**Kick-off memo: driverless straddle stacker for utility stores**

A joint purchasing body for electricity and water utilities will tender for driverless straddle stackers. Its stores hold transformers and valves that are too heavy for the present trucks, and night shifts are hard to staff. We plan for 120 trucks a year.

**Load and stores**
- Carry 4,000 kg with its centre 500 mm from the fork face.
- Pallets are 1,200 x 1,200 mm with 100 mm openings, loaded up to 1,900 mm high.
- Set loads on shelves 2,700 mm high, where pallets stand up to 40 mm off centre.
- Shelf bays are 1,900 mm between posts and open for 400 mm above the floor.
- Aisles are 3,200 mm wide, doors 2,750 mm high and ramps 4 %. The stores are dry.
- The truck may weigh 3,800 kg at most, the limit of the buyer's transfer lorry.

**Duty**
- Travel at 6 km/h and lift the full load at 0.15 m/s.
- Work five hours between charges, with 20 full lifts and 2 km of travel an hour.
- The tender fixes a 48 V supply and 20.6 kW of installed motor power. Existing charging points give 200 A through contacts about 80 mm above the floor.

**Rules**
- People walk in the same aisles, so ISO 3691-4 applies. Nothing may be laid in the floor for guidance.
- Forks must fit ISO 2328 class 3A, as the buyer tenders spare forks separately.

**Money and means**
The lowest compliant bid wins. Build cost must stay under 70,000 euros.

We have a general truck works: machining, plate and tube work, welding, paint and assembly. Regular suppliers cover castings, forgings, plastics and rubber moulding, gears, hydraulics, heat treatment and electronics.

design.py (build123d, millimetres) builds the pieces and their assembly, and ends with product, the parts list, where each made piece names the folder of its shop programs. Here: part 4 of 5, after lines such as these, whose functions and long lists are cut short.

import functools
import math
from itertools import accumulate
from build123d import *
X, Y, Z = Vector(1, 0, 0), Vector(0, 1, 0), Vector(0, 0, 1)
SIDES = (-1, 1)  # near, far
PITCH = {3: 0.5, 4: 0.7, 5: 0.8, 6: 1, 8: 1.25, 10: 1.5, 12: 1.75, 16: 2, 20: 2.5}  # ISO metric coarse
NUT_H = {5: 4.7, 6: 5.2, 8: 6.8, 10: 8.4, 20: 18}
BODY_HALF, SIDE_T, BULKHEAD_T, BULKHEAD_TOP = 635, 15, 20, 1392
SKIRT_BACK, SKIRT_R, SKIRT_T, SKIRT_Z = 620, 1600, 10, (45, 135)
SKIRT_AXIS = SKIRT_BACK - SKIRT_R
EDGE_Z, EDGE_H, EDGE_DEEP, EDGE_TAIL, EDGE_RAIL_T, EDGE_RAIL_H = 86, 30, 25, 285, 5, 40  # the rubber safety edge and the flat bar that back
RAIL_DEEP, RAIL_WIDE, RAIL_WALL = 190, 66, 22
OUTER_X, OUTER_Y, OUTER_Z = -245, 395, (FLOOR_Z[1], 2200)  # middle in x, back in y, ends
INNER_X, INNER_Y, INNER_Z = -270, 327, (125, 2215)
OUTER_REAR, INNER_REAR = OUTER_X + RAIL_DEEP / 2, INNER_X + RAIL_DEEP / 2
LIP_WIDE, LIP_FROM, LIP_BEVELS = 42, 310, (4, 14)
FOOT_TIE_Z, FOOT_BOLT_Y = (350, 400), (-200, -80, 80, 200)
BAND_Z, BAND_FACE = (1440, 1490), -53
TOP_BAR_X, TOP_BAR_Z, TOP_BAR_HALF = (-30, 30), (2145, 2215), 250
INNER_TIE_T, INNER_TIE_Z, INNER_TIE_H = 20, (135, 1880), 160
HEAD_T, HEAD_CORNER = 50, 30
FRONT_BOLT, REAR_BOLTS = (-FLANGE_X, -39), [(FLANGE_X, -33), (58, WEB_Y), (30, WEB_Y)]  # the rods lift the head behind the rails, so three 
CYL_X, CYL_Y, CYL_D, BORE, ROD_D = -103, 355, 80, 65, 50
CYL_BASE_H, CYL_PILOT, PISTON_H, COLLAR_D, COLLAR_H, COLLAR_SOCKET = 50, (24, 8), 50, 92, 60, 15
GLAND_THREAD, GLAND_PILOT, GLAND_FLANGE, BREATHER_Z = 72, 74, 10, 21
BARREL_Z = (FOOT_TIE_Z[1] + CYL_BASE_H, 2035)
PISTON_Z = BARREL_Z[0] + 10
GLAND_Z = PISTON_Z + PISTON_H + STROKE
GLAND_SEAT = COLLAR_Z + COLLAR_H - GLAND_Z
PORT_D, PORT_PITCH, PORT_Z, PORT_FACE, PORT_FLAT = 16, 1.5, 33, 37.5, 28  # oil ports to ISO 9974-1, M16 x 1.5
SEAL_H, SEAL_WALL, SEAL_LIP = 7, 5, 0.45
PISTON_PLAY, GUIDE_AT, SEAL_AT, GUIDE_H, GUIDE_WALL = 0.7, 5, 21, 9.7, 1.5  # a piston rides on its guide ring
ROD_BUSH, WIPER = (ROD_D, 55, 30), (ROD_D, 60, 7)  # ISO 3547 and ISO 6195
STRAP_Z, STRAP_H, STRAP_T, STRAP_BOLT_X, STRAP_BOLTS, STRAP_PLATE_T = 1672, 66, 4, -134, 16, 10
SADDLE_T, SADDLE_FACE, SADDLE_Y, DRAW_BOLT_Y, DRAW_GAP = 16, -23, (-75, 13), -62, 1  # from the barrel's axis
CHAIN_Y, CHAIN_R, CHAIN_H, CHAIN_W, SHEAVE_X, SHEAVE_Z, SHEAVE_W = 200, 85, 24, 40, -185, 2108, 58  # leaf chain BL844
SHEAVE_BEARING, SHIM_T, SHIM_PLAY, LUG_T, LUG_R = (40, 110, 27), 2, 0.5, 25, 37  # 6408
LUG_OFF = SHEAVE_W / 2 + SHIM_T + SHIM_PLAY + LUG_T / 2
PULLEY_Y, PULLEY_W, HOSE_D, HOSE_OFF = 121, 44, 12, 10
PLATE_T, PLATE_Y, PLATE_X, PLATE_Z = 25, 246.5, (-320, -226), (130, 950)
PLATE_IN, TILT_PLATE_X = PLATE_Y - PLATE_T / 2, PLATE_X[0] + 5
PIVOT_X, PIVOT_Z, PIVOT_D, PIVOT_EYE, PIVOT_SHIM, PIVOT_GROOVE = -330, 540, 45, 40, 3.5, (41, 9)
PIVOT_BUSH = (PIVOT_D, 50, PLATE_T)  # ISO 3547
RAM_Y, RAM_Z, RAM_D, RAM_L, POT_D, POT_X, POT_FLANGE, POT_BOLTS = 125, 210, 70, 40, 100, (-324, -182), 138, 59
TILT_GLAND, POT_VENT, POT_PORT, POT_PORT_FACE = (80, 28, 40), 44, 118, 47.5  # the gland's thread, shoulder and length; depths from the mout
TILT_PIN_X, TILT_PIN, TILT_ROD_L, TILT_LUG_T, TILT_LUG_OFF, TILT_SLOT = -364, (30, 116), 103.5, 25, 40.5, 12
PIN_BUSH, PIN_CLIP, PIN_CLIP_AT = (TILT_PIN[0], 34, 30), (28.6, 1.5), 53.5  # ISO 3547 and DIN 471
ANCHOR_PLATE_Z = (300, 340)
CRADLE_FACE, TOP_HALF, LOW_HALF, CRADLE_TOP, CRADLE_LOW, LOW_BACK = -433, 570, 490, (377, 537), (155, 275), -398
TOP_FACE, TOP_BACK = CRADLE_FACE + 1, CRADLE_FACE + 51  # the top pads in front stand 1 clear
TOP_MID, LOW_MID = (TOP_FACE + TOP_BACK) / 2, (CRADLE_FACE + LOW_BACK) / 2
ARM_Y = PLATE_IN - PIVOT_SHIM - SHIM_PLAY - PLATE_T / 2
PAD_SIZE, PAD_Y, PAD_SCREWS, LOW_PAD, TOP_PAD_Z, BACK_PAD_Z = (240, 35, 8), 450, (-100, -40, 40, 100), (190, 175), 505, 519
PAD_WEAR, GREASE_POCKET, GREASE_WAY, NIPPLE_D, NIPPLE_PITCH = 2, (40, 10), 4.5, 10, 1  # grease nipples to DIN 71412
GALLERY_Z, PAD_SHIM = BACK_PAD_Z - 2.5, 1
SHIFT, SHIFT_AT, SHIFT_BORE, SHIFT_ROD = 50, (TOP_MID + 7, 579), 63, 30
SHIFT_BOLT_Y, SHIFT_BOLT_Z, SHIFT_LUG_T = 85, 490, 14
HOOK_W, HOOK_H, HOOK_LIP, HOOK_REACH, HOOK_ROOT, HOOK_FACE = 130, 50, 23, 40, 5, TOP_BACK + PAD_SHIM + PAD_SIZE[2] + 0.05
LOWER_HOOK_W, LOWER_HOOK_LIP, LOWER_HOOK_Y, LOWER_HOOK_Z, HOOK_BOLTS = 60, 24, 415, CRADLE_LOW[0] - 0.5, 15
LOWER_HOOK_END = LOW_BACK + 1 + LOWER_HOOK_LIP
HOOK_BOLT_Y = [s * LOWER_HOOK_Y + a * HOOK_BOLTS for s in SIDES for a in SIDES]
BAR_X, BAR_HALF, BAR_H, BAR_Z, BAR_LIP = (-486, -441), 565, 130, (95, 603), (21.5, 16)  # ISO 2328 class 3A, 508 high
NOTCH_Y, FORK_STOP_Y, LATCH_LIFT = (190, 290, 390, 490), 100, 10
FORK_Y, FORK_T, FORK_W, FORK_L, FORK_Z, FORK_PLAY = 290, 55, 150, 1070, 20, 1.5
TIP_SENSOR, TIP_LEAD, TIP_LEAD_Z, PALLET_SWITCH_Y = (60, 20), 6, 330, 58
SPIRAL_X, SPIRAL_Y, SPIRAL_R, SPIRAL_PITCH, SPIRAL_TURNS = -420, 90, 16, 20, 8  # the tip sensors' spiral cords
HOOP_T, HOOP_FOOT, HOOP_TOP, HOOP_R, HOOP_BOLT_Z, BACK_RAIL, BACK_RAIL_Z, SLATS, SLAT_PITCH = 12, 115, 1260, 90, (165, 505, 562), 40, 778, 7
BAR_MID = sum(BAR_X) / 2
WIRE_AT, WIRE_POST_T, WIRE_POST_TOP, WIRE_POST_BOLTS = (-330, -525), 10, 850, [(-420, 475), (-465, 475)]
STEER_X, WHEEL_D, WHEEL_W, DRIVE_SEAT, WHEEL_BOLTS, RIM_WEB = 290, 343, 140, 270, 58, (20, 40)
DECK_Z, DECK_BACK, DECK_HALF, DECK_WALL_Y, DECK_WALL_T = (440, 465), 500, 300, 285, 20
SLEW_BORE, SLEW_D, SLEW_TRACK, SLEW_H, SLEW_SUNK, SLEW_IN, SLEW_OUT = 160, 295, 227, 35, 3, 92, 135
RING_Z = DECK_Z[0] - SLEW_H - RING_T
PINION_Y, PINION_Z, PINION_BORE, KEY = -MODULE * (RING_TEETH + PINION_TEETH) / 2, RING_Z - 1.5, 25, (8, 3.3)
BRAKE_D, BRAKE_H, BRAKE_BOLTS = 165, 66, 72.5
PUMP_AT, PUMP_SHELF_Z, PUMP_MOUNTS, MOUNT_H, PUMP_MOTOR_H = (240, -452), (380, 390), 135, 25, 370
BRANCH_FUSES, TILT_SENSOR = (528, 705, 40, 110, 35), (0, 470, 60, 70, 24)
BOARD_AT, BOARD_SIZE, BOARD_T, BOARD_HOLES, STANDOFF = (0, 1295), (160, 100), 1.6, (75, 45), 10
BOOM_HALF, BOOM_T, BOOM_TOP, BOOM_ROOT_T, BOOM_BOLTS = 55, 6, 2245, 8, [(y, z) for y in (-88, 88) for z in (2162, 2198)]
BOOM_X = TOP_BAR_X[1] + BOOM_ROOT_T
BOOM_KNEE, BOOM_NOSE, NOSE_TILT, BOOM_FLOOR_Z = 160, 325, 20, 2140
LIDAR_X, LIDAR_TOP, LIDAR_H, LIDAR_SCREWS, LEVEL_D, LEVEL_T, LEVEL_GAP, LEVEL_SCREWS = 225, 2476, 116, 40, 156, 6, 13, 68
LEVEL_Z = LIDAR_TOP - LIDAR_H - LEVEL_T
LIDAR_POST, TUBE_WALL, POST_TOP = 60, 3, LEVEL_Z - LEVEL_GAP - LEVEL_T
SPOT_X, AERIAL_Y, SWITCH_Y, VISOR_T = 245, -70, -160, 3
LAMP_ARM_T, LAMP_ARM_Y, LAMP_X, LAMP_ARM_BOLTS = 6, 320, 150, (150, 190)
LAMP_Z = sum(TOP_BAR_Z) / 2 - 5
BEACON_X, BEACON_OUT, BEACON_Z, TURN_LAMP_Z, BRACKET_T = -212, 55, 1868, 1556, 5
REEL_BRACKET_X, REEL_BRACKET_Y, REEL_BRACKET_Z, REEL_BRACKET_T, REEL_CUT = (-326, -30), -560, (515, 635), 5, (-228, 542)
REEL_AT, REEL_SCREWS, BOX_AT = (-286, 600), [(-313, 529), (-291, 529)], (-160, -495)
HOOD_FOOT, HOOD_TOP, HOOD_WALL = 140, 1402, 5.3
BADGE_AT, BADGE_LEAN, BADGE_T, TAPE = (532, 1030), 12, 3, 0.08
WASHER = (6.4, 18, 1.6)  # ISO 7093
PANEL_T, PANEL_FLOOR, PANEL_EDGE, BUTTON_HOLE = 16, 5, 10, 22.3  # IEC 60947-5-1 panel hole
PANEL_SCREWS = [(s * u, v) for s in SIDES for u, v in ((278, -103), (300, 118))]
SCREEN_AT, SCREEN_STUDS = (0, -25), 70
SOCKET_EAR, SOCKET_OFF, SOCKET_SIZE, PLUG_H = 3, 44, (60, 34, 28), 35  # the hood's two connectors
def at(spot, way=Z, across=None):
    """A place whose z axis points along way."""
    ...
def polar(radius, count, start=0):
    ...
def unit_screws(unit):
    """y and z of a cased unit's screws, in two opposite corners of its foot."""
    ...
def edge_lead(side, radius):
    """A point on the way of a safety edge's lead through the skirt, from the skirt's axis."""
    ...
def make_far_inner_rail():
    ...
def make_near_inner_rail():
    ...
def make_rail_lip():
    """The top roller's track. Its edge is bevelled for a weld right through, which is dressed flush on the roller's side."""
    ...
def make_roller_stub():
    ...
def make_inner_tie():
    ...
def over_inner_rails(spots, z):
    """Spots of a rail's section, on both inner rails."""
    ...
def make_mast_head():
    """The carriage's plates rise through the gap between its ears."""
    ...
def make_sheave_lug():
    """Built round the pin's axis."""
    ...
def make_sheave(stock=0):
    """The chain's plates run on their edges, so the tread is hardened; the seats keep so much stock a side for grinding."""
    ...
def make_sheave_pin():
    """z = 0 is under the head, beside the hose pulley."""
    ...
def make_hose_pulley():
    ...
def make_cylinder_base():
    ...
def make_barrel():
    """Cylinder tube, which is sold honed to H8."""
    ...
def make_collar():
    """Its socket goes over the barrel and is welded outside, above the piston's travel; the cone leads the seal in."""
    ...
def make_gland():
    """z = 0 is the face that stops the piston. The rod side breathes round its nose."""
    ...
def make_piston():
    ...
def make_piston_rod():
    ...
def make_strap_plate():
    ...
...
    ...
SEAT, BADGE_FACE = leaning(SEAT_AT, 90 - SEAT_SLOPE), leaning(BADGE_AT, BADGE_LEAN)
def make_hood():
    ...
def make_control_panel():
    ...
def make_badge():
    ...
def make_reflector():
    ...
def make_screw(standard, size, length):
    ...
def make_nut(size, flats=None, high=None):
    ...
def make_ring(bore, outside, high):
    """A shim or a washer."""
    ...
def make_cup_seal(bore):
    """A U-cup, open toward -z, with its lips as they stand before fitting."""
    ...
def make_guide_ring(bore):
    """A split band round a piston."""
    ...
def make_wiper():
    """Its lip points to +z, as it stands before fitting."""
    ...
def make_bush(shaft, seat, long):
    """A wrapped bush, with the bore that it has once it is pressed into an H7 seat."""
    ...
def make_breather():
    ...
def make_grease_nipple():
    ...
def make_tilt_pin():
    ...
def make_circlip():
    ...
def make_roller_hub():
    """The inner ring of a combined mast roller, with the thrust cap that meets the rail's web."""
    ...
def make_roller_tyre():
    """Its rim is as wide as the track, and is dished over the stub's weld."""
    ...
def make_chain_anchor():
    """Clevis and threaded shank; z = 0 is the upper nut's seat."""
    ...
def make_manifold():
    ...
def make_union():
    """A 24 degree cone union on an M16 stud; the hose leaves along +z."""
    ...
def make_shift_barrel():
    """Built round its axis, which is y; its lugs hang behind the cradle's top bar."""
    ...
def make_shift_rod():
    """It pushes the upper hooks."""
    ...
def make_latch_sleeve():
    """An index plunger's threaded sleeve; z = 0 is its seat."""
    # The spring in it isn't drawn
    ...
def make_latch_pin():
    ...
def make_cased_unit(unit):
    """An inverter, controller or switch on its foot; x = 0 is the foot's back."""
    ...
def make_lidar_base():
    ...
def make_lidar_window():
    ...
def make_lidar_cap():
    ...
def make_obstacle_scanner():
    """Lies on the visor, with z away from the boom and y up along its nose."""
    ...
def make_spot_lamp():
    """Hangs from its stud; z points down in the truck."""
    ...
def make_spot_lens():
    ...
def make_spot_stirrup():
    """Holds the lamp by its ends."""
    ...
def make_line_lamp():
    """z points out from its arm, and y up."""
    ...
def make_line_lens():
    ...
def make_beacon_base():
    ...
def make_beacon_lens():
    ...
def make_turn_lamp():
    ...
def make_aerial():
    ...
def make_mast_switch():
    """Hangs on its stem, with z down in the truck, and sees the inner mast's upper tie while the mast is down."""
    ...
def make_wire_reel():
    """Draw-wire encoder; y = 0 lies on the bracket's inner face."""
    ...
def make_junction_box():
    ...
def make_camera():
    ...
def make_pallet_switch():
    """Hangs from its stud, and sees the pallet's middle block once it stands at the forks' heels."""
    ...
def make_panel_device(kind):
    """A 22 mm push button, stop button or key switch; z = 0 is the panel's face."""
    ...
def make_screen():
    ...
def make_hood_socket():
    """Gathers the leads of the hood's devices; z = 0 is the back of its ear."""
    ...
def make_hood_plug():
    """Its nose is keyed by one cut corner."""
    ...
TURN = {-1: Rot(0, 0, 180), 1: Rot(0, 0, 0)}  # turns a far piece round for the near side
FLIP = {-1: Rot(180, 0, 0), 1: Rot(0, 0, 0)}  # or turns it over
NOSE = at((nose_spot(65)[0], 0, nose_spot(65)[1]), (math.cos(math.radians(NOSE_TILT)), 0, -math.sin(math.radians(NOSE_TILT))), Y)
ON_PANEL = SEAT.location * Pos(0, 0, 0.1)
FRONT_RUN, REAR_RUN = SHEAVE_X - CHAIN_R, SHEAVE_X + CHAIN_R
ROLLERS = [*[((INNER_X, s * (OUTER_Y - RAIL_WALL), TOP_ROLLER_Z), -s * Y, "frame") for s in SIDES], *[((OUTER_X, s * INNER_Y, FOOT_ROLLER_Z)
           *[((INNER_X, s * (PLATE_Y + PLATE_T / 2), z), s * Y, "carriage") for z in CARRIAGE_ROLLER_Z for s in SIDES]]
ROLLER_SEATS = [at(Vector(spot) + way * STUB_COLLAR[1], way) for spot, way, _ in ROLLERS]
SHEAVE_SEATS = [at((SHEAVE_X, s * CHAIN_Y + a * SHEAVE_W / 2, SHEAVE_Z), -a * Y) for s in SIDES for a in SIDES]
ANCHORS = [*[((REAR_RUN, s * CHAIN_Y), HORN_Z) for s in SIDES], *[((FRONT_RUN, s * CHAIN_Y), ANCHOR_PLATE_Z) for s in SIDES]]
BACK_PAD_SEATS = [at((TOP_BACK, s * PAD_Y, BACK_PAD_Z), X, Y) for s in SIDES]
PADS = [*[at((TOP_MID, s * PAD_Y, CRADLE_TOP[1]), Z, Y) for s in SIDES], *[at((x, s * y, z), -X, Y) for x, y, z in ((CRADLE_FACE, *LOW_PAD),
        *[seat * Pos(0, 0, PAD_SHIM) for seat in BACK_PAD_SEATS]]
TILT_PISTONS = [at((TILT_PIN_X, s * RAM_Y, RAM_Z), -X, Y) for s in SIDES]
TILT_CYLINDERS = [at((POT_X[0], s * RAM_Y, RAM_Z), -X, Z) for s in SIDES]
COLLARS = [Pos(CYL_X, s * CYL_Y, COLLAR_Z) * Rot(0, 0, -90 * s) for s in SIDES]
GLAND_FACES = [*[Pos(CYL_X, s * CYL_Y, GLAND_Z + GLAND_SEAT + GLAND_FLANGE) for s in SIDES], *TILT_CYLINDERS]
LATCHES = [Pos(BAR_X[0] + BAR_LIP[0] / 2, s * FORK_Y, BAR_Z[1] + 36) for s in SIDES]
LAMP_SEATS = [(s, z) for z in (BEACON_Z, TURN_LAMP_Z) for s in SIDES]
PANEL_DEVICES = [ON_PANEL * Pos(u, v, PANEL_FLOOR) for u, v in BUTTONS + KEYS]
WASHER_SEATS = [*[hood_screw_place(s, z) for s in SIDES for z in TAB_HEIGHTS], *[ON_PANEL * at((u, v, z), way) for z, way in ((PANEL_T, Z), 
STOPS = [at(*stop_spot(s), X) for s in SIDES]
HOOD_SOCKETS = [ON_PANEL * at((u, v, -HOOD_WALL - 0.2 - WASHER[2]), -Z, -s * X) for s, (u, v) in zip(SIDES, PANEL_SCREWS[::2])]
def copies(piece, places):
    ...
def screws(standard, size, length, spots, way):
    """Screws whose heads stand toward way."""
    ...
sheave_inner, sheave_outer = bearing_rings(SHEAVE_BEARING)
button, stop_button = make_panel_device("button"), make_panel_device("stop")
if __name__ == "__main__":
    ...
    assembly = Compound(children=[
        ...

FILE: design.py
        *copies(make_strap_plate(), [Pos(0, s * (OUTER_Y + STRAP_PLATE_T / 2), STRAP_Z) for s in SIDES]),  # Strap plate
        *copies(make_cylinder_saddle(), [Pos(CYL_X, s * CYL_Y, STRAP_Z) * FLIP[s] for s in SIDES]),  # Cylinder saddle
        *copies(make_lamp_bracket(), [Pos(BEACON_X, s * OUTER_Y, z) * TURN[s] for s, z in LAMP_SEATS]),  # Lamp bracket
        *copies(make_roller_stub(), [at(spot, way) for spot, way, _ in ROLLERS]),  # Roller stub
        *copies(make_roller_hub(), ROLLER_SEATS),  # Main roller hub
        *copies(make_roller_tyre(), ROLLER_SEATS),  # Main roller
        # lift cylinders
        *copies(make_cylinder_base(), [Pos(CYL_X, s * CYL_Y, FOOT_TIE_Z[1]) * Rot(0, 0, -90 * s) for s in SIDES]),  # Cylinder base
        *screws("ISO4017", 12, 65, [(CYL_X, s * CYL_Y, FOOT_TIE_Z[0]) for s in SIDES], -Z),  # Base bolt
        *copies(make_barrel(), [Pos(CYL_X, s * CYL_Y, BARREL_Z[0]) for s in SIDES]),  # Barrel
        *copies(make_collar(), COLLARS),  # Collar
        *copies(make_gland(), [Pos(CYL_X, s * CYL_Y, GLAND_Z) for s in SIDES]),  # Gland
        *copies(make_bush(*ROD_BUSH), [place * Pos(0, 0, -WIPER[2] - 1 - ROD_BUSH[2]) for place in GLAND_FACES]),  # Rod bush

        *copies(make_wiper(), [place * Pos(0, 0, -WIPER[2]) for place in GLAND_FACES]),  # Rod wiper
        *copies(make_breather(), [*[place * at((COLLAR_D / 2, 0, BREATHER_Z), X) for place in COLLARS], *[place * at((-POT_D / 2, 0, -POT_VENT), -X) for place in TILT_CYLINDERS]]),  # Breather
        *copies(make_piston(), [Pos(CYL_X, s * CYL_Y, PISTON_Z) for s in SIDES]),  # Piston
        *copies(make_cup_seal(BORE - 2 * SEAL_WALL), [Pos(CYL_X, s * CYL_Y, PISTON_Z + SEAL_AT) for s in SIDES]),  # Piston seal
        *copies(make_guide_ring(BORE), [Pos(CYL_X, s * CYL_Y, PISTON_Z + GUIDE_AT) for s in SIDES]),  # Guide ring
        *copies(make_piston_rod(), [Pos(CYL_X, s * CYL_Y, PISTON_Z + PISTON_H) for s in SIDES]),  # Piston rod
        *copies(make_union(), [*[at((CYL_X, s * (CYL_Y - PORT_FACE), FOOT_TIE_Z[1] + PORT_Z), -s * Y) for s in SIDES], *[place * at((POT_PORT_FACE, 0, -POT_PORT), X) for place in TILT_CYLINDERS]]),  # Union
        *copies(make_cylinder_strap(), [Pos(CYL_X, s * CYL_Y, STRAP_Z) * FLIP[s] for s in SIDES]),  # Cylinder strap
        *[screw for s in SIDES for screw in screws("ISO4017", 8, 12, [(STRAP_BOLT_X, s * (OUTER_Y + STRAP_PLATE_T + STRAP_T), STRAP_Z + a * STRAP_BOLTS) for a in SIDES], s * Y)],  # Strap bolt
        *screws("ISO4017", 8, 25, [(CYL_X + SADDLE_FACE + DRAW_GAP + STRAP_T, s * (CYL_Y + DRAW_BOLT_Y), STRAP_Z) for s in SIDES], X),  # Draw bolt
        # inner mast
        Pos(INNER_X, -INNER_Y, 0) * make_near_inner_rail(),  # Near inner rail-1
        Pos(INNER_X, INNER_Y, 0) * make_far_inner_rail(),  # Far inner rail-1
        *copies(make_rail_lip(), [Pos(INNER_REAR - RAIL_WALL / 2, s * (INNER_Y + LIP_WIDE / 2), (LIP_FROM + INNER_Z[1]) / 2) * FLIP[s] for s in SIDES]),  # Rail lip
        *copies(make_inner_tie(), [Pos(INNER_REAR, 0, z) for z in INNER_TIE_Z]),  # Inner tie
        Pos(0, 0, INNER_Z[1]) * make_mast_head(),  # Mast head-1
        *screws("ISO4017", 12, 70, over_inner_rails([FRONT_BOLT], INNER_Z[1] + HEAD_T), Z),  # Head bolt
        *screws("ISO4017", 12, 120, over_inner_rails(REAR_BOLTS, INNER_Z[1] + HEAD_T), Z),  # Rear head bolt
        *screws("ISO4017", 16, 80, [(CYL_X, s * CYL_Y, INNER_Z[1] + HEAD_T) for s in SIDES], Z),  # Rod bolt
        *copies(make_sheave_lug(), [Pos(SHEAVE_X, s * CHAIN_Y + a * LUG_OFF, SHEAVE_Z) for s in SIDES for a in SIDES]),  # Sheave lug
        *copies(make_sheave(), [at((SHEAVE_X, s * CHAIN_Y, SHEAVE_Z), Y) for s in SIDES]),  # Sheave
        *copies(sheave_inner, SHEAVE_SEATS),  # Sheave bearing inner ring
        *copies(sheave_outer, SHEAVE_SEATS),  # Sheave bearing outer ring
        *copies(make_ring(SHEAVE_BEARING[0], 50, SHIM_T), [seat * Rot(180, 0, 0) for seat in SHEAVE_SEATS]),  # Sheave shim
        *copies(make_hose_pulley(), [at((SHEAVE_X, s * PULLEY_Y, SHEAVE_Z), Y) for s in SIDES]),  # Hose pulley
        *copies(make_sheave_pin(), [at((SHEAVE_X, s * (PULLEY_Y - PULLEY_W / 2 - 0.5), SHEAVE_Z), s * Y) for s in SIDES]),  # Sheave pin
        *screws("ISO4026", 8, 16, [(SHEAVE_X + SHEAVE_BEARING[0] / 2 + 16, s * CHAIN_Y + a * LUG_OFF, SHEAVE_Z) for s in SIDES for a in SIDES], X),  # Pin set screw
        *copies(make_chain_anchor(), [Pos(*spot, top) for spot, (_, top) in ANCHORS]),  # Chain anchor
        *copies(make_nut(20), [place for spot, (foot, top) in ANCHORS for place in (Pos(*spot, top), at((*spot, foot), -Z))]),  # Anchor nut
        # carriage and cradle
        *copies(make_roller_plate(), [Pos(0, s * PLATE_Y, 0) for s in SIDES]),  # Roller plate
        Pos(TILT_PLATE_X, 0, 0) * make_carriage_bar(),  # Carriage bar-1
        Pos(TILT_PLATE_X, 0, 0) * make_tilt_plate(),  # Tilt plate-1
        Location() * make_anchor_plate(),  # Anchor plate-1
        Pos(FRONT_RUN, 0, ANCHOR_PLATE_Z[1]) * make_manifold(),  # Hose manifold-1
        *screws("ISO4762", 8, 55, [(FRONT_RUN, s * 60, ANCHOR_PLATE_Z[1] + 40) for s in SIDES], Z),  # Manifold screw
        *copies(make_tilt_cylinder(), TILT_CYLINDERS),  # Tilt cylinder
        *copies(make_screw("ISO4017", 8, 25), [place * Pos(x, y, 0) for place in TILT_CYLINDERS for x, y in polar(POT_BOLTS, 4, 45)]),  # Tilt cylinder bolt
        *copies(make_tilt_gland(), TILT_CYLINDERS),  # Tilt gland
        *copies(make_cup_seal(RAM_D - 2 * SEAL_WALL), [place * Pos(0, 0, SEAL_AT - TILT_ROD_L - RAM_L) for place in TILT_PISTONS]),  # Tilt piston seal
        *copies(make_guide_ring(RAM_D), [place * Pos(0, 0, GUIDE_AT - TILT_ROD_L - RAM_L) for place in TILT_PISTONS]),  # Tilt guide ring
        *copies(make_tilt_piston(), TILT_PISTONS),  # Tilt piston
        *copies(make_bush(*PIN_BUSH), [at((TILT_PIN_X, s * RAM_Y - PIN_BUSH[2] / 2, RAM_Z), Y) for s in SIDES]),  # Tilt pin bush
        *copies(make_tilt_pin(), [at((TILT_PIN_X, s * RAM_Y, RAM_Z), Y) for s in SIDES]),  # Tilt pin
        *copies(make_circlip(), [at((TILT_PIN_X, s * RAM_Y + a * PIN_CLIP_AT, RAM_Z), a * Y, -Z) for s in SIDES for a in SIDES]),  # Tilt pin clip
        *copies(make_tilt_lug(), [Pos(TILT_PIN_X, s * RAM_Y + a * TILT_LUG_OFF, RAM_Z) for s in SIDES for a in SIDES]),  # Tilt lug
        at((PIVOT_X, 0, PIVOT_Z), Y) * make_pivot_shaft(),  # Pivot shaft-1
        *screws("ISO4026", 8, 16, [(PIVOT_X + PIVOT_GROOVE[0] / 2 + 16, s * PLATE_Y, PIVOT_Z) for s in SIDES], X),  # Pivot set screw
        *copies(make_ring(PIVOT_D, 55, PIVOT_SHIM), [at((PIVOT_X, s * PLATE_IN, PIVOT_Z), -s * Y) for s in SIDES]),  # Pivot shim
        *copies(make_bush(*PIVOT_BUSH), [at((PIVOT_X, s * ARM_Y - PLATE_T / 2, PIVOT_Z), Y) for s in SIDES]),  # Pivot bush
        *copies(make_cradle_arm(), [Pos(0, s * ARM_Y, 0) for s in SIDES]),  # Cradle arm
        Location() * make_cradle_top_bar(),  # Cradle top bar-1
        Location() * make_cradle_low_bar(),  # Cradle low bar-1
        *copies(make_wear_pad(), PADS),  # Wear pad
        *copies(make_pad_shim(), BACK_PAD_SEATS),  # Pad shim
        *copies(make_screw("ISO10642", 5, 12), [pad * Pos(x, 0, PAD_SIZE[2] - PAD_WEAR) for pad in PADS for x in PAD_SCREWS]),  # Pad screw
        *copies(make_grease_nipple(), [*[at((TOP_MID, s * TOP_HALF, GALLERY_Z), s * Y) for s in SIDES], *[Pos(LOW_MID, s * LOW_PAD[0], CRADLE_LOW[1]) for s in SIDES]]),  # Grease nipple
        Pos(SHIFT_AT[0], 0, SHIFT_AT[1]) * make_shift_barrel(),  # Shift barrel-1
        Pos(SHIFT_AT[0], 0, SHIFT_AT[1]) * make_shift_rod(),  # Shift rod-1
        *screws("ISO4017", 16, 35, [(TOP_BACK + SHIFT_LUG_T, s * SHIFT_BOLT_Y, SHIFT_BOLT_Z) for s in SIDES], X),  # Shift bolt
        Pos(TOP_BACK, *TILT_SENSOR[:2]) * make_cased_unit(TILT_SENSOR),  # Tilt sensor-1
        *screws("ISO4762", 6, 16, [(TOP_BACK + 6, y, z) for y, z in unit_screws(TILT_SENSOR)], X),  # Sensor screw
        Location() * make_wire_post(),  # Wire post-1
        *screws("ISO4017", 8, 20, [(TOP_BACK + WIRE_POST_T, y, z) for y, z in WIRE_POST_BOLTS], X),  # Post bolt
        # fork frame, forks and backrest
        Pos(BAR_X[0], 0, BAR_Z[1]) * make_upper_fork_bar(),  # Upper fork bar-1
        Pos(BAR_X[0], 0, BAR_Z[0]) * Rot(180, 0, 0) * make_lower_fork_bar(),  # Lower fork bar-1
        *copies(make_end_post(), [Pos(BAR_MID, s * (BAR_HALF - 30), BAR_Z[0] + BAR_H) for s in SIDES]),  # End post
        *copies(make_upper_hook(), [Pos(0, s * PAD_Y, CRADLE_TOP[1] + PAD_SIZE[2]) for s in SIDES]),  # Upper hook
        *copies(make_lower_hook(), [Pos(0, s * LOWER_HOOK_Y, LOWER_HOOK_Z) * FLIP[-1] for s in SIDES]),  # Lower hook
        *screws("ISO4017", 10, 90, [(LOWER_HOOK_END, y, LOWER_HOOK_Z - HOOK_H / 2) for y in HOOK_BOLT_Y], X),  # Hook bolt
        *copies(make_fork(), [Pos(BAR_X[0], s * FORK_Y, 0) for s in SIDES]),  # Fork
        *copies(make_tip_sensor(), [Pos(BAR_X[0], s * FORK_Y, 0) for s in SIDES]),  # Fork tip sensor
        *copies(make_latch_sleeve(), LATCHES),  # Fork latch
        *copies(make_latch_pin(), LATCHES),  # Latch pin
        *screws("ISO4762", 10, 16, [(BAR_X[0] + BAR_LIP[0] / 2, s * FORK_STOP_Y, BAR_Z[1]) for s in SIDES], Z),  # Fork stop
        at((BAR_X[0] + BAR_LIP[0] / 2, 0, BAR_Z[0]), -Z) * make_camera(),  # Pallet camera-1
        at((BAR_X[0] + BAR_LIP[0] / 2, PALLET_SWITCH_Y, BAR_Z[0]), -Z, X) * make_pallet_switch(),  # Pallet switch-1
        Pos(BAR_MID, 0, 0) * make_backrest_hoop(),  # Backrest hoop-1
        *copies(make_backrest_stiffener(), [Pos(BAR_X[1], s * (BAR_HALF + HOOP_T / 2), 0) for s in SIDES]),  # Backrest stiffener
        Pos(BAR_MID, 0, BACK_RAIL_Z) * make_backrest_rail(),  # Backrest rail-1
        *copies(make_backrest_slat(), [Pos(BAR_MID, (k - SLATS // 2) * SLAT_PITCH, BACK_RAIL_Z + BACK_RAIL / 2) for k in range(SLATS)]),  # Backrest slat
        *[screw for s in SIDES for screw in screws("ISO4017", 12, 35, [(BAR_MID, s * (BAR_HALF + HOOP_T), z) for z in HOOP_BOLT_Z[1:]], s * Y)],  # Backrest bolt
        *copies(make_screw("ISO10642", 12, 35), [at((BAR_MID, s * (BAR_HALF + HOOP_T), HOOP_BOLT_Z[0]), s * Y) for s in SIDES]),  # Backrest foot screw
        # boom, sensors and lamps
        Pos(TOP_BAR_X[1], 0, 0) * make_boom_root(),  # Boom root-1
        *screws("ISO4017", 10, 25, [(BOOM_X, y, z) for y, z in BOOM_BOLTS], X),  # Boom bolt
        *copies(make_boom_side(), [Pos(0, s * (BOOM_HALF + BOOM_T / 2), 0) for s in SIDES]),  # Boom side
        Location() * make_boom_deck(),  # Boom deck-1
        Pos(SPOT_X, 0, BOOM_FLOOR_Z) * make_boom_floor(),  # Boom floor-1
        Pos(LIDAR_X, 0, BOOM_TOP) * make_lidar_post(),  # Lidar post-1
        Pos(LIDAR_X, 0, POST_TOP) * make_post_cap(),  # Post cap-1
        Pos(LIDAR_X, 0, LEVEL_Z) * make_levelling_plate(),  # Levelling plate-1
        *screws("ISO4762", 6, 30, [(LIDAR_X + x, y, LEVEL_Z + LEVEL_T) for x, y in polar(LEVEL_SCREWS, 4)], Z),  # Levelling screw
        *copies(make_nut(6), [Pos(LIDAR_X + x, y, z) for z in (LEVEL_Z - NUT_H[6], LEVEL_Z - LEVEL_GAP) for x, y in polar(LEVEL_SCREWS, 4)]),  # Levelling nut
        *screws("ISO4762", 5, 14, [(LIDAR_X + x, y, LEVEL_Z) for x, y in polar(LIDAR_SCREWS, 4, 45)], -Z),  # Lidar screw
        Pos(LIDAR_X, 0, LEVEL_Z + LEVEL_T) * make_lidar_base(),  # Lidar base-1
        Pos(LIDAR_X, 0, LEVEL_Z + LEVEL_T) * make_lidar_window(),  # Lidar window-1
        Pos(LIDAR_X, 0, LEVEL_Z + LEVEL_T) * make_lidar_cap(),  # Lidar cap-1
        NOSE * make_visor(),  # Visor-1
        NOSE * Pos(0, 0, VISOR_T) * make_obstacle_scanner(),  # Obstacle scanner-1
        *copies(make_screw("ISO4762", 6, 16), [NOSE * Pos(s * 42, 0, VISOR_T + 6) for s in SIDES]),  # Visor screw
        at((SPOT_X, 0, BOOM_FLOOR_Z), -Z, X) * make_spot_lamp(),  # Spot lamp-1
        at((SPOT_X, 0, BOOM_FLOOR_Z), -Z, X) * make_spot_lens(),  # Spot lens-1
        at((SPOT_X, 0, BOOM_FLOOR_Z), -Z, X) * make_spot_stirrup(),  # Spot stirrup-1
        *copies(make_lamp_arm(), [Pos(0, 0, LAMP_Z) * FLIP[s] for s in SIDES]),  # Lamp arm
        *screws("ISO4017", 8, 20, [(TOP_BAR_X[1] + LAMP_ARM_T, s * y, LAMP_Z) for s in SIDES for y in LAMP_ARM_BOLTS], X),  # Lamp arm bolt
        *copies(make_line_lamp(), [at((LAMP_X, s * LAMP_ARM_Y, LAMP_Z), s * Y, -s * X) for s in SIDES]),  # Line lamp
        *copies(make_line_lens(), [at((LAMP_X, s * LAMP_ARM_Y, LAMP_Z), s * Y, -s * X) for s in SIDES]),  # Line lens
        *copies(make_beacon_base(), [Pos(BEACON_X, s * (OUTER_Y + BEACON_OUT), BEACON_Z) for s in SIDES]),  # Beacon base
        *copies(make_beacon_lens(), [Pos(BEACON_X, s * (OUTER_Y + BEACON_OUT), BEACON_Z) for s in SIDES]),  # Beacon lens
        *copies(make_turn_lamp(), [Pos(BEACON_X, s * (OUTER_Y + BEACON_OUT), TURN_LAMP_Z) for s in SIDES]),  # Turn lamp
        *copies(make_nut(8), [*[at((BEACON_X, s * (OUTER_Y + BEACON_OUT), z - BRACKET_T), -Z) for s, z in LAMP_SEATS], *[at((LAMP_X, s * (LAMP_ARM_Y - LAMP_ARM_T), LAMP_Z), -s * Y) for s in SIDES]]),  # Lamp nut
        Pos(-10, AERIAL_Y, TOP_BAR_Z[1]) * make_aerial(),  # Aerial-1
        at((-10, SWITCH_Y, TOP_BAR_Z[0]), -Z, X) * make_mast_switch(),  # Mast switch-1
        Pos(0, REEL_BRACKET_Y + REEL_BRACKET_T, 0) * make_wire_reel(),  # Height encoder-1
        *screws("ISO4762", 6, 14, [(x, REEL_BRACKET_Y, z) for x, z in REEL_SCREWS], -Y),  # Encoder screw
        Pos(*BOX_AT, REEL_BRACKET_Z[1]) * make_junction_box(),  # Junction box-1
        *screws("ISO4762", 5, 12, [(BOX_AT[0] + s * 55, BOX_AT[1], REEL_BRACKET_Z[1] + 6) for s in SIDES], Z),  # Box screw
        # hood
        Location() * make_hood(),  # Hood-1
        *copies(make_screw("ISO7380", 6, 16), [seat * Pos(0, 0, WASHER[2]) for seat in WASHER_SEATS[:4]]),  # Hood screw
        *copies(make_ring(*WASHER), WASHER_SEATS),  # Hood washer
        BADGE_FACE.location * Pos(0, 0, TAPE) * make_badge(),  # Badge-1
        *copies(make_reflector(), [BADGE_FACE.location * Pos(0, 0, TAPE + BADGE_T / 2) * Rot(0, 90 - 90 * s, 0) for s in SIDES]),  # Reflector
        ON_PANEL * make_control_panel(),  # Control panel-1
        *copies(make_screw("ISO7380", 6, 35), [seat * Pos(0, 0, WASHER[2]) for seat in WASHER_SEATS[4:8]]),  # Panel screw
        *copies(make_nut(6), [seat * Pos(0, 0, WASHER[2] + ear) for seat, ear in zip(WASHER_SEATS[8:], (SOCKET_EAR, 0, SOCKET_EAR, 0))]),  # Panel nut
        *copies(make_hood_socket(), HOOD_SOCKETS),  # Hood socket
        *copies(make_hood_plug(), HOOD_SOCKETS),  # Hood plug
        PANEL_DEVICES[0] * button,  # Start button-1
        PANEL_DEVICES[1] * button,  # Reset button-1
        PANEL_DEVICES[3] * button,  # Pause button-1
        PANEL_DEVICES[4] * button,  # Run button-1
        *copies(stop_button, [*STOPS, PANEL_DEVICES[2]]),  # Stop button
        *copies(make_panel_device("key"), PANEL_DEVICES[5:]),  # Key switch
        *copies(make_nut(22, 26, 4), [*[place * at((0, 0, -PANEL_FLOOR), -Z) for place in PANEL_DEVICES], *[place * at((0, 0, -HOOD_WALL - 1.37), -Z, X) for place in STOPS]]),  # Button nut
        ON_PANEL * Pos(*SCREEN_AT, PANEL_FLOOR) * make_screen(),  # Screen-1
        *copies(make_nut(5), [ON_PANEL * at((SCREEN_AT[0] + s * SCREEN_STUDS, SCREEN_AT[1], 0), -Z) for s in SIDES]),  # Screen nut
    ])


# ---------------------------------------------------------------- product

GREY, ORANGE, ZINC, BLACK = "#3d474d paint", "#ea4420 paint", "zinc steel", "black plastic"
S235, S355, C45 = "mild steel S235", "structural steel S355", "steel C45"


def made(material, finish, *names, **more):
    return {name: {"folder": name.lower().replace(" ", "_"), "material": material, "finish": finish, **more} for name in names}


def bought(what, material, finish, grams, *threads):
    return {"bought": what, "material": material, "finish": finish, "grams": grams, **({"threads": [t for row in threads for t in row]} if threads else {})}


def thread(size, spots, way, length, male=False, pitch=None):
    return [{"male": male, "d": size, "pitch": pitch or PITCH[size], "from": list(spot), "to": list(Vector(spot) + way * length)} for spot in spots]


def stud_thread(size, length, start=0, pitch=None):
    return thread(size, [(0, 0, -start)], -Z, length - start, True, pitch)


def ring_of(radius, count, start, z):
    return [(x, y, z) for x, y in polar(radius, count, start)]


def n(name, *numbers):
    """Copies by their numbers."""
    return [f"{name}-{k}" for k in numbers]


def every(name, count=2):
    return n(name, *range(1, count + 1))


def one(*names):
    return [f"{name}-1" for name in names]


def joined(kind, firsts, seconds):
    """Pairs off two lists of copies; a list of one serves all."""
    count = max(len(firsts), len(seconds))
    return [[firsts[k * len(firsts) // count], seconds[k * len(seconds) // count], kind] for k in range(count)]


def put(names, way=None, travel=100):
    return {"put": names, **({"from": list(way), "travel": travel} if way else {})}


def group(name, *steps):
    return {"group": name, "steps": list(steps)}


def hinge(name, on, moves, spot, axis, **more):
    return {"name": name, "type": "hinge", "on": on, "moves": moves, "at": list(spot), "axis": list(axis), **more}


def slide(name, on, moves, spot, axis, span, **more):
    return {"name": name, "type": "slide", "on": on, "moves": moves, "at": list(spot), "axis": list(axis), "range": list(span), **more}


def bends(d, body, *corners):
    """Points and directions along straight runs that meet in bends of over three diameters."""
    spots = [Vector(corner) for corner in corners]
    ways = [(b - a).normalized() for a, b in zip(spots, spots[1:])]
    points = [(spots[0], ways[0])]
    for spot, a, b in zip(spots[1:], ways, ways[1:]):
        reach = max(3.2 * d * math.tan(math.radians(a.get_angle(b)) / 2), d)
        points += [(spot - a * reach, a), (spot + b * reach, b)]
    points.append((spots[-1], ways[-1]))
    return [[body, [round(v, 1) for v in spot], [round(v, 3) for v in way]] for spot, way in points]


def cable(d, *corners, finish="black rubber", body="frame"):
    return {"d": d, "finish": finish, "through": bends(d, body, *corners)}


def over_sheave(d, finish, y, start, end_z):
    """A chain, hose or cable that rises from the frame, turns over a sheave under the mast head and falls to the carriage."""
    arc = [["inner mast", [SHEAVE_X + CHAIN_R * math.cos(a), y, SHEAVE_Z + CHAIN_R * math.sin(a)], [-math.sin(a), 0, math.cos(a)]] for a in (k * math.pi / 4 for k in range(5))]
    return {"d": d, "finish": finish, "through": [*start, *arc, ["carriage", [FRONT_RUN, y, end_z], [0, 0, -1]]]}


def mast_hose(y, *corners, finish="black rubber"):
    return over_sheave(HOSE_D, finish, y, bends(HOSE_D, "frame", *corners, (REAR_RUN, y, 1050), (REAR_RUN, y, BAND_Z[1])), ANCHOR_PLATE_Z[1] + 40)


def up_the_mast(s, k=0):
    """From a controller through the bulkhead, up between rail and cylinder, and inside the casting's post to the top bar; k counts leads that lie side by side."""
    x, y, z = -140 + 6.5 * k, s * (386 + 3 * k), -9 * k
    return [(60 + 12 * k, s * 560, 1163), (60 + 12 * k, s * 560, 1215), (60 + 12 * k, s * 470, 1270 + z), (-70, s * 470, 1270 + z), (x, s * 410, 1320), (x, y, 1410), (x, y, 1880),
            (-110, s * 412, 1930 + z), (-62, s * 398, 2010 + z), (-49, s * 355, 2095 + z), (-47, s * 272, 2128 + z)]


def to_carriage(d, end, way, *corners, body="cradle"):
    """A hose or lead from the manifold on the carriage to a body that tilts or shifts."""
    return {"d": d, "finish": "black rubber", "through": [*bends(d, "carriage", *corners), [body, list(end), list(way)]]}


def lift_port(s):
    """A point before a lift cylinder's union, and the union."""
    return [(CYL_X, s * (CYL_Y - PORT_FACE - y), FOOT_TIE_Z[1] + PORT_Z) for y in (90, 20)]


def to_safety_edge(s):
    """Through the gland in the skirt."""
    return [(490, s * 405, 160), *[tuple(edge_lead(s, radius) + X * SKIRT_AXIS) for radius in (SKIRT_R - 60, SKIRT_R + EDGE_RAIL_T + 1)]]


def plug(spot):
    """A point before one of the output board's plugs, and the plug."""
    return [(BULKHEAD_T + STANDOFF + x, BOARD_AT[0] + spot[0], BOARD_AT[1] + spot[1]) for x in (50, BOARD_T)]


def behind(place, depth=38):
    """A point beyond the terminals of a panel device, and the terminals."""
    return [tuple((place * Pos(0, 0, -z)).position) for z in (depth + 22, depth)]


def hood_lead(d, s, k, *corners):
    """Lead k of the socket on side s, which runs under the panel between its two rows of devices."""
    (screw, v), lane, deep = PANEL_SCREWS[2], 35 - 6 * k, 58 + 3 * s
    u = s * (screw - SOCKET_OFF + 25 - 10 * k)
    run = [(u, v + SOCKET_SIZE[1] / 2, -15), (u, v + 50, -15), (u, lane, -deep), (max(-screw, min(corners[0][1], screw)), lane, -deep)]
    return cable(d, *[tuple((ON_PANEL * Pos(*spot)).position) for spot in run], *corners)


def hood_plug(socket):
    """A point before one of the hood's plugs, and the plug."""
    return [tuple((socket * Pos(SOCKET_OFF, 0, SOCKET_SIZE[2] + PLUG_H + z)).position) for z in (30, 0)]


def tip_lead(s, body):
    """From the manifold to the lead in a fork's side. Between the cradle's bars it is a spiral cord, which stretches as the fork is slid or shifted."""
    x, y, start = BAR_X[0] - FORK_T / 2, s * FORK_Y + FORK_W / 2, SPIRAL_Y + s * SPIRAL_PITCH / 2
    spiral = [["cradle", [SPIRAL_X + u, start + s * k * SPIRAL_PITCH / 4, TIP_LEAD_Z + v], list(Vector(-v, s * SPIRAL_PITCH / math.tau, u).normalized())]
              for k, (u, v) in enumerate(polar(SPIRAL_R, 4, 90) * SPIRAL_TURNS)]
    tail = ["cradle", list(Vector(spiral[-1][1]) + (0, s * 24, 20)), [0, s, 0]]
    return {"d": 5, "finish": "black rubber", "through": [*bends(5, "carriage", (FRONT_RUN - 25, start, 360), (-340, start, 360)), *spiral, tail,
                                                          *bends(5, body, (x + 40, y + 30, TIP_LEAD_Z), (x, y + 30, TIP_LEAD_Z), (x, y, TIP_LEAD_Z))]}


def switch_lead():
    """Its spare length hangs in a ring behind the mast switch."""
    ring = [["frame", [14 + k / 2, SWITCH_Y + y, 2015 + z], [0, -z / 55, y / 55]] for k, (y, z) in enumerate(polar(55, 8, 180) + polar(55, 8, 180)[:1])]
    return {"d": 5, "finish": "black rubber", "through": [*bends(5, "frame", *up_the_mast(-1, 2), (14, SWITCH_Y - 55, 2090), (14, SWITCH_Y - 55, 2050)), *ring,
                                                          *bends(5, "frame", (10, SWITCH_Y - 40, 1965), (-10, SWITCH_Y, 1950), (-10, SWITCH_Y, TOP_BAR_Z[0] - 160))]}


if __name__ == "__main__":
    sides = list(zip((1, 2), SIDES, ("near", "far")))
    legs, heels, inner_rails, top_ties = one("Near leg", "Far leg"), one("Near heel skin", "Far heel skin"), one("Near inner rail", "Far inner rail"), one("Near top tie", "Far top tie")
    outer_rails, roller_hubs, roller_tyres = one("Near outer rail", "Far outer rail"), every("Main roller hub", 8), every("Main roller", 8)
    gearbox, slewing = "swivelling helical and spiral bevel wheel gearbox 24:1, 2000 N m", "four-point slewing bearing 160 x 295 x 35, sealed"
    traction, pump = "induction motor 48 V 8 kW 2000 rpm with speed encoder and temperature sensor", "pump unit: induction motor 48 V 12 kW with gear pump 19 cm3"
    brake, gearmotor = "spring-applied brake 60 N m, 24 V 50 W, 165 x 66", "steering motor 48 V 0.6 kW with planetary gearbox 50:1 and absolute encoder"
    shifter, lidar = "double-rod hydraulic cylinder 63/30 x 100 with position sensor, 180 bar", "navigation lidar 360 degrees, 24 V 10 W"
    contact, scanner, beacon, spot = "charging contact 48 V 200 A, two poles and two pilots", "safety laser scanner 24 V 4 W", "LED beacon 24 V 5 W", "blue LED spot lamp 24 V 10 W"
    main_roller, button_thread = "combined mast roller bearing 50 x 145.6 x 42, thrust cap set by shims", stud_thread(22, 18, pitch=1.5)
    plunger, line_lamp, connector = "spring-loaded index plunger M16, pin 10", "blue LED line lamp 24 V 18 W", "keyed 24-pole connector, socket and latching plug"
    fork, lined = "forged sensor fork ISO 2328 class 3A, 55 x 150 x 1070, 2500 kg at 500 to ISO 2330, with photoelectric tip sensor 24 V", "mild steel strip with sintered bronze and PTFE lining"
    shield_threads = thread(8, ring_of(BRAKE_BOLTS, 3, 60, 70), -Z, 20)
    product = {
        "name": "Driverless straddle stacker, 4,000 kg",
        "yearly": 120,

        "pieces": {
            **made(S355, GREY, "Bulkhead", "Side plate", "Base plate", "Near leg", "Far leg", "Outer cheek", "Inner cheek", "Nose plate", "Floor plate", "Mast cheek", "Trunnion cap", "Gusset rib", "Deck wall", "Deck",
                   "Near outer rail", "Far outer rail", "Trunnion", "Foot tie", "Band", "Top bar", "Roller stub", "Near inner rail", "Far inner rail", "Rail lip", "Inner tie", "Mast head", "Sheave lug", "Cylinder base", "Barrel",
                   "Roller plate", "Carriage bar", "Tilt plate", "Anchor plate", "Cradle arm", "Cradle top bar", "Cradle low bar", "Upper fork bar", "Lower fork bar", "End post", "Upper hook", "Lower hook", "Cleat", "Battery shelf"),
            **made("wear steel 450 HB", GREY, "Tilt lug"),
            **made(S235, GREY, "Skirt", "Sill", "Edge rail", "Contact guard", "Hood tab", "Wheel cover", "Cover side", "Near heel skin", "Far heel skin", "Heel cap", "Gusset cover", "Reel bracket", "Pump shelf",
                   "Tank wall", "Tank floor", "Tank lid", "Strap plate", "Cylinder saddle", "Clamp block", "Lamp bracket", "Wire post", "Backrest hoop", "Backrest stiffener", "Backrest rail", "Backrest slat",
                   "Boom root", "Boom side", "Boom deck", "Boom floor", "Lidar post", "Levelling plate", "Visor", "Lamp arm"),
            **made(S235, GREY, "Post cap", threads=thread(6, ring_of(LEVEL_SCREWS, 4, 0, 0), Z, LEVEL_T)),
            **made("cast steel", GREY, "Near top tie", "Far top tie"),
            **made(S355, "black paint", "Load wheel hub", "Drive rim"),
            **made(C45, GREY, "Load axle"),
            **made(C45, "blackened steel", "Wheel spacer", "Sheave", "Sheave pin", "Ring gear"),
            **made(C45, "ground steel", "Pivot shaft"),
            **made("case-hardening steel 16MnCr5", "blackened steel", "Pinion"),
            **made(S355, GREY, "Collar", threads=thread(GLAND_THREAD, [(0, 0, COLLAR_H - 6)], -Z, 24, pitch=2)),
            **made(C45, "blackened steel", "Gland", threads=thread(GLAND_THREAD, [(0, 0, GLAND_SEAT - 9)], -Z, 19, True, 2)),
            **made(S355, GREY, "Tilt cylinder", threads=thread(TILT_GLAND[0], [(0, 0, 0)], -Z, TILT_GLAND[1] - 6, pitch=2)),
            **made(C45, "blackened steel", "Tilt gland", threads=thread(TILT_GLAND[0], [(0, 0, 0)], -Z, TILT_GLAND[1] - 5, True, 2)),
            **made("ductile iron", "cast iron", "Piston", threads=thread(20, [(0, 0, PISTON_H + 5)], Z, 25, True)),
            **made(C45, "chrome", "Piston rod", threads=thread(20, [(0, 0, 0)], Z, 36)),
            **made(C45, "chrome", "Tilt piston"),
            **made(S235, ZINC, "Cylinder strap"),
            **made("phosphor bronze", "bronze", "Wear pad"),
            **made("stainless steel 304", "stainless steel", "Pad shim"),
            **made("acetal (POM)", BLACK, "Hose pulley"),
            **made("aluminium 6061-T6", "aluminium", "Heat plate"),
            **made("ABS", ORANGE, "Hood"),
            **made("ABS", "#4b575e plastic", "Control panel", "Badge"),
            **made("acrylic", "#b3101e plastic", "Reflector"),
            **made("FR4", "green", "Output board"),
            **{name: {"bought": size} for size, names in {
                "ISO4762 M3x6": ["Board screw"], "ISO4762 M5x12": ["Box screw"], "ISO4762 M5x14": ["Scanner screw", "Lidar screw"], "ISO4762 M6x14": ["Inverter screw", "Encoder screw"],
                "ISO4762 M6x16": ["Lid screw", "Controller screw", "Visor screw", "Sensor screw"], "ISO4762 M6x18": ["Contact screw"], "ISO4762 M6x30": ["Levelling screw"], "ISO4762 M6x40": ["Clamp screw"], "ISO4762 M8x20": ["Tank screw"],
                "ISO4762 M8x25": ["Heat plate screw", "Shelf screw"], "ISO4762 M8x30": ["Gearmotor screw"], "ISO4762 M8x55": ["Manifold screw"], "ISO4762 M8x85": ["Valve screw"],
                "ISO4762 M10x16": ["Fork stop"], "ISO4762 M10x30": ["Mount screw"], "ISO4762 M10x35": ["Motor screw"], "ISO4762 M10x45": ["Slewing screw"], "ISO4762 M10x70": ["Ring gear screw"], "ISO4762 M12x80": ["Cap bolt"],
                "ISO4017 M8x12": ["Strap bolt"], "ISO4017 M8x16": ["Gusset screw"], "ISO4017 M8x20": ["Lamp arm bolt", "Post bolt"], "ISO4017 M8x25": ["Pinion screw", "Draw bolt", "Tilt cylinder bolt"], "ISO4017 M8x80": ["Brake screw"],
                "ISO4017 M10x20": ["Battery bolt"], "ISO4017 M10x25": ["Boom bolt"], "ISO4017 M10x90": ["Hook bolt"], "ISO4017 M16x35": ["Shift bolt"],
                "ISO4017 M12x35": ["Backrest bolt"], "ISO4017 M12x45": ["Wheel bolt"], "ISO4017 M12x65": ["Base bolt"], "ISO4017 M12x70": ["Head bolt"], "ISO4017 M12x120": ["Rear head bolt"], "ISO4017 M16x50": ["Foot bolt"], "ISO4017 M16x80": ["Rod bolt"],
                "ISO10642 M5x12": ["Pad screw"], "ISO10642 M8x25": ["Axle screw"], "ISO10642 M12x35": ["Backrest foot screw"], "ISO7380 M6x16": ["Hood screw"], "ISO7380 M6x35": ["Panel screw"], "ISO4026 M8x16": ["Pin set screw", "Pivot set screw"],
                "ISO4032 M5": ["Screen nut"], "ISO4032 M6": ["Panel nut", "Levelling nut"], "ISO4032 M8": ["Lamp nut"], "ISO4032 M20": ["Anchor nut"]}.items() for name in names},
            "Pinion washer": bought("shaft end washer 8.4 x 32 x 5", S235, ZINC, 30),
            "Hood washer": bought("large washer ISO7093 M6, 18 x 1.6", S235, ZINC, 3),
            "Grommet": bought("rubber grommet for a 60 mm hole, 60 x 50, 20 mm panel", "rubber EPDM", "black rubber", 30),
            "Shelf grommet": bought("rubber grommet for a 60 mm hole, 60 x 50, 15 mm panel", "rubber EPDM", "black rubber", 30),
            "Edge guard": bought("rubber edge channel for a 20 mm panel, cut to 380", "rubber EPDM", "black rubber", 50),
            "Cable gland": bought("cable gland M12 x 1.5 for cables of 3 to 6.5", "PA6", BLACK, 4, stud_thread(12, 8, pitch=1.5)),
            "Hose clamp": bought("twin hose clamp DIN 3015-3, group 1, 2 x 12, with its cover plate", "PP", BLACK, 40),
            "Sheave shim": bought("pack of shim rings DIN 988 40 x 50, nominally 2, made up to suit the welded lugs", "spring steel", "ground steel", 11),
            "Pivot shim": bought("pack of shim rings DIN 988 45 x 55, nominally 3.5, made up to suit the weldments", "spring steel", "ground steel", 22),
            "Standoff": bought("hexagon standoff M3 x 10, male and female", "brass C360", "brass", 2, stud_thread(3, 6), thread(3, [(0, 0, STANDOFF)], -Z, 8)),
            "Button nut": bought("panel nut M22 x 1.5", "brass C360", "nickel", 7, thread(22, [(0, 0, 0)], Z, 4, pitch=1.5)),
            "Safety edge": bought("rubber safety edge 30 x 25, two channels, self-adhesive, cut to 2330", "rubber EPDM", "black rubber", 1800),
            "Load tyre": bought("press-on polyurethane tyre 310 x 120 x 250 on its steel band, 3200 kg", "polyurethane on steel", "#6b3a1c plastic", 8500),
            "Drive tyre": bought("press-on polyurethane tyre 343 x 140 x 270 on its steel band, 3600 kg", "polyurethane on steel", "#8a4a20 plastic", 11000),
            "Wheel bearing inner ring": bought("ball bearing 6310-2RS, 50 x 110 x 27", "bearing steel", "ground steel", 350),
            "Wheel bearing outer ring": bought("ball bearing 6310-2RS, 50 x 110 x 27", "bearing steel", "ground steel", 720),
            "Sheave bearing inner ring": bought("ball bearing 6408-2RS, 40 x 110 x 27", "bearing steel", "ground steel", 450),
            "Sheave bearing outer ring": bought("ball bearing 6408-2RS, 40 x 110 x 27", "bearing steel", "ground steel", 800),
            "Main roller hub": bought(main_roller, "bearing steel", "ground steel", 650),
            "Main roller": bought(main_roller, "bearing steel", "ground steel", 3750),
            "Chain anchor": bought("leaf chain anchor BL844, M20", "alloy steel 42CrMo4", "blackened steel", 620, thread(20, [(0, 0, 26)], -Z, 110, True)),
            "Rod wiper": bought("rod wiper 50 x 60 x 7 in a steel case", "rubber NBR", "black rubber", 14),
            "Rod bush": bought("wrapped composite bush 50 x 55 x 30", lined, "tin-plated steel", 92),
            "Pivot bush": bought("wrapped composite bush 45 x 50 x 25", lined, "tin-plated steel", 70),
            "Tilt pin bush": bought("wrapped composite bush 30 x 34 x 30", lined, "tin-plated steel", 45),
            "Guide ring": {**bought("split piston guide ring 62 x 65 x 9.7 of bronze-filled strip, which clips into its groove", "PTFE", "#7a5230 plastic", 8), "flexible": True},
            "Tilt guide ring": {**bought("split piston guide ring 67 x 70 x 9.7 of bronze-filled strip, which clips into its groove", "PTFE", "#7a5230 plastic", 9), "flexible": True},
            "Breather": bought("sintered breather filter M8 x 1", "brass C360", "brass", 6, stud_thread(8, 6, pitch=1)),
            "Grease nipple": bought("grease nipple M10 x 1, DIN 71412 A, straight", S235, ZINC, 7, stud_thread(NIPPLE_D, 5.5, pitch=NIPPLE_PITCH)),
            "Piston seal": bought("hydraulic piston seal 55 x 65 x 7, u-cup of polyurethane 94 Shore A, 400 bar", "rubber PU", "black rubber", 8),
            "Tilt piston seal": bought("hydraulic piston seal 60 x 70 x 7, u-cup of polyurethane 94 Shore A, 400 bar", "rubber PU", "black rubber", 9),
            "Tilt pin clip": {**bought("external circlip DIN 471 30 x 1.5", "spring steel", "blackened steel", 4), "flexible": True},
            "Tilt pin": bought("hardened and ground cylinder pin 30 f7 x 116, grooved for two circlips", "bearing steel", "ground steel", 650),
            "Union": bought("hose union, 24 degree cone, M16 x 1.5 stud with its sealing ring and hose-burst valve", S235, ZINC, 60, stud_thread(PORT_D, 12, pitch=PORT_PITCH)),
            "Fork": bought(fork, "alloy steel 42CrMo4", "#33302e paint", 97000, thread(16, [(BAR_LIP[0] / 2, 0, BAR_Z[1] + 36)], -Z, 36)),
            "Fork tip sensor": bought(fork, "PC", BLACK, 70),
            "Fork latch": bought(plunger, S235, ZINC, 50, stud_thread(16, 24)),
            "Latch pin": bought(plunger, C45, "blackened steel", 60),
            "Gearbox case": bought(gearbox, "ductile iron", "black paint", 34000, thread(10, ring_of(SLEW_IN, 8, 0, RING_Z), -Z, 15)),
            "Gearbox input": bought(gearbox, "case-hardening steel 16MnCr5", "ground steel", 1100),
            "Gearbox lay shaft": bought(gearbox, "case-hardening steel 16MnCr5", "ground steel", 2500),
            "Gearbox output": bought(gearbox, "case-hardening steel 16MnCr5", "ground steel", 8200, thread(12, ring_of(WHEEL_BOLTS, 6, 0, RIM_WEB[1]), Z, 30)),
            "Slewing inner ring": bought(slewing, "bearing steel", "ground steel", 5500),
            "Slewing outer ring": bought(slewing, "bearing steel", "ground steel", 7000, thread(10, ring_of(SLEW_OUT, 8, 22.5, SLEW_H), -Z, SLEW_H)),
            "Traction stator": bought(traction, "electrical steel", "black paint", 36000),
            "Traction shield": bought(traction, "aluminium A380", "aluminium", 4000, shield_threads),
            "Traction rotor": bought(traction, "electrical steel", "ground steel", 18000),
            "Brake body": bought(brake, S235, ZINC, 5200),
            "Brake disc": bought(brake, S235, "blackened steel", 600),
            "Steering gearmotor case": bought(gearmotor, "aluminium A380", "aluminium", 9500),
            "Steering gearmotor shaft": bought(gearmotor, C45, "ground steel", 700, thread(8, [(0, 0, PINION_Z - DECK_Z[1] + 1)], Z, 23)),
            "Pump stator": bought(pump, "electrical steel", "black paint", 44000),
            "Pump shield": bought(pump, "aluminium A380", "aluminium", 4000),
            "Pump rotor": bought(pump, "electrical steel", "ground steel", 23000),
            "Gear pump": bought(pump, "aluminium A380", "aluminium", 3800),
            "Rubber mount": bought("rubber mount 40 x 25, M10 stud and socket", "rubber NR", "black rubber", 70, stud_thread(10, 10), thread(10, [(0, 0, MOUNT_H)], -Z, 16)),
            "Oil filter": bought("tank-top return and suction filter, 60 L/min", "aluminium A380", "aluminium", 2400),
            "Filler cap": bought("filler breather 40", "PA6", "red plastic", 150),
            "Valve block": bought("lift valve block: relief 175 bar, proportional seat valves for lift, tilt and side shift, six coils 24 V 20 W, pressure sensor", S235, ZINC, 8500),
            "Hose manifold": bought("hose manifold, three ways in and four out, with a junction for six sensor leads", "aluminium 6061-T6", "aluminium", 1400),
            "Shift barrel": bought(shifter, S355, "black paint", 4600),
            "Shift rod": bought(shifter, C45, "chrome", 4600),
            "Battery": bought("lithium iron phosphate traction battery 48 V 404 Ah with manager, protection and thermistors", S235, "#2b2f33 paint", 260000),
            "Pump inverter": bought("AC inverter 48 V 450 A, CAN, safe torque off", "aluminium A380", BLACK, 3800),
            "Traction inverter": bought("AC inverter 48 V 450 A with brake output, CAN, safe torque off", "aluminium A380", BLACK, 3800),
            "Steering inverter": bought("AC steering inverter 48 V 70 A, CAN", "aluminium A380", BLACK, 1000),
            "Converter": bought("isolated DC converter 48 V to 24 V 400 W, fused", "aluminium 6063-T6", "aluminium", 1100),
            "Contactor": bought("main contactor 48 V 600 A, coil 24 V", "PA6-GF30 V0", BLACK, 1300),
            "Main fuse": bought("bolt-in fuse 80 V 500 A in its holder", "PA6-GF30 V0", "grey plastic", 250),
            "Branch fuses": bought("two-way fuse holder with fuses 80 V 15 A and 80 V 60 A", "PA6-GF30 V0", "grey plastic", 150),
            "Control fuses": bought("three-way blade fuse block 32 V with fuses 5 A, 5 A and 10 A", "PA6-GF30 V0", "grey plastic", 120),
            "Valve relay": bought("safety relay 24 V 6 A, two force-guided contacts in series, with feedback", "PC-ABS V0", "yellow plastic", 220),
            "Tilt sensor": bought("inclinometer, CAN, 24 V", "aluminium A380", BLACK, 200),
            "Navigation computer": bought("navigation controller with radio, 24 V 40 W", "aluminium 6063-T6", "aluminium", 2400),
            "Safety controller": bought("safety controller, two channels, 24 V 10 W", "PC-ABS V0", "yellow plastic", 900),
            "Charging contact": bought(contact, "PA6-GF30 V0", BLACK, 600),
            "Contact brush": bought(contact, "copper", "copper", 110),
            "Pilot contact": bought(contact, "copper", "copper", 24),
            "Floor scanner": bought(scanner, "PC", "#2a86c4 plastic", 180),
            "Scanner optics": bought(scanner, "PC", BLACK, 70),
            "Lidar base": bought(lidar, "aluminium A380", "#27598a paint", 600, thread(5, ring_of(LIDAR_SCREWS, 4, 45, 0), Z, 12)),
            "Lidar window": bought(lidar, "acrylic", "#c22b3c plastic", 170),
            "Lidar cap": bought(lidar, "ABS", BLACK, 30),
            "Obstacle scanner": bought("obstacle laser scanner 24 V 5 W", "aluminium A380", "#20282d paint", 700),
            "Pallet camera": bought("pallet camera 24 V 4 W", "aluminium A380", BLACK, 200, stud_thread(8, 12)),
            "Pallet switch": bought("diffuse photoelectric switch 24 V, range 100", "zinc", BLACK, 60, stud_thread(8, 12)),
            "Spot lamp": bought(spot, "aluminium A380", "black paint", 550, stud_thread(8, 8)),
            "Spot lens": bought(spot, "PC", "#3a48e0 plastic", 30),
            "Spot stirrup": bought(spot, "stainless steel 304", "stainless steel", 190),
            "Line lamp": bought(line_lamp, "aluminium A380", "black paint", 850, stud_thread(8, 16)),
            "Line lens": bought(line_lamp, "PC", "#3a48e0 plastic", 25),
            "Beacon base": bought(beacon, "ABS", BLACK, 150, stud_thread(8, 14)),
            "Beacon lens": bought(beacon, "PC", "#f58a12 plastic", 90),
            "Turn lamp": bought("LED turn lamp 24 V 3 W", "PC", "#7a2c0c plastic", 160, stud_thread(8, 14)),
            "Aerial": bought("radio aerial, M8 foot", "TPE", BLACK, 40, stud_thread(8, 10)),
            "Mast switch": bought("diffuse photoelectric switch 24 V, range 200, on an M12 stem", "zinc", "#d5d8d6 paint", 260, stud_thread(12, 14)),
            "Height encoder": bought("draw-wire encoder 3.5 m, CAN, 24 V", "aluminium A380", "black paint", 1500, thread(6, [(x, 0, z) for x, z in REEL_SCREWS], Y, 10)),
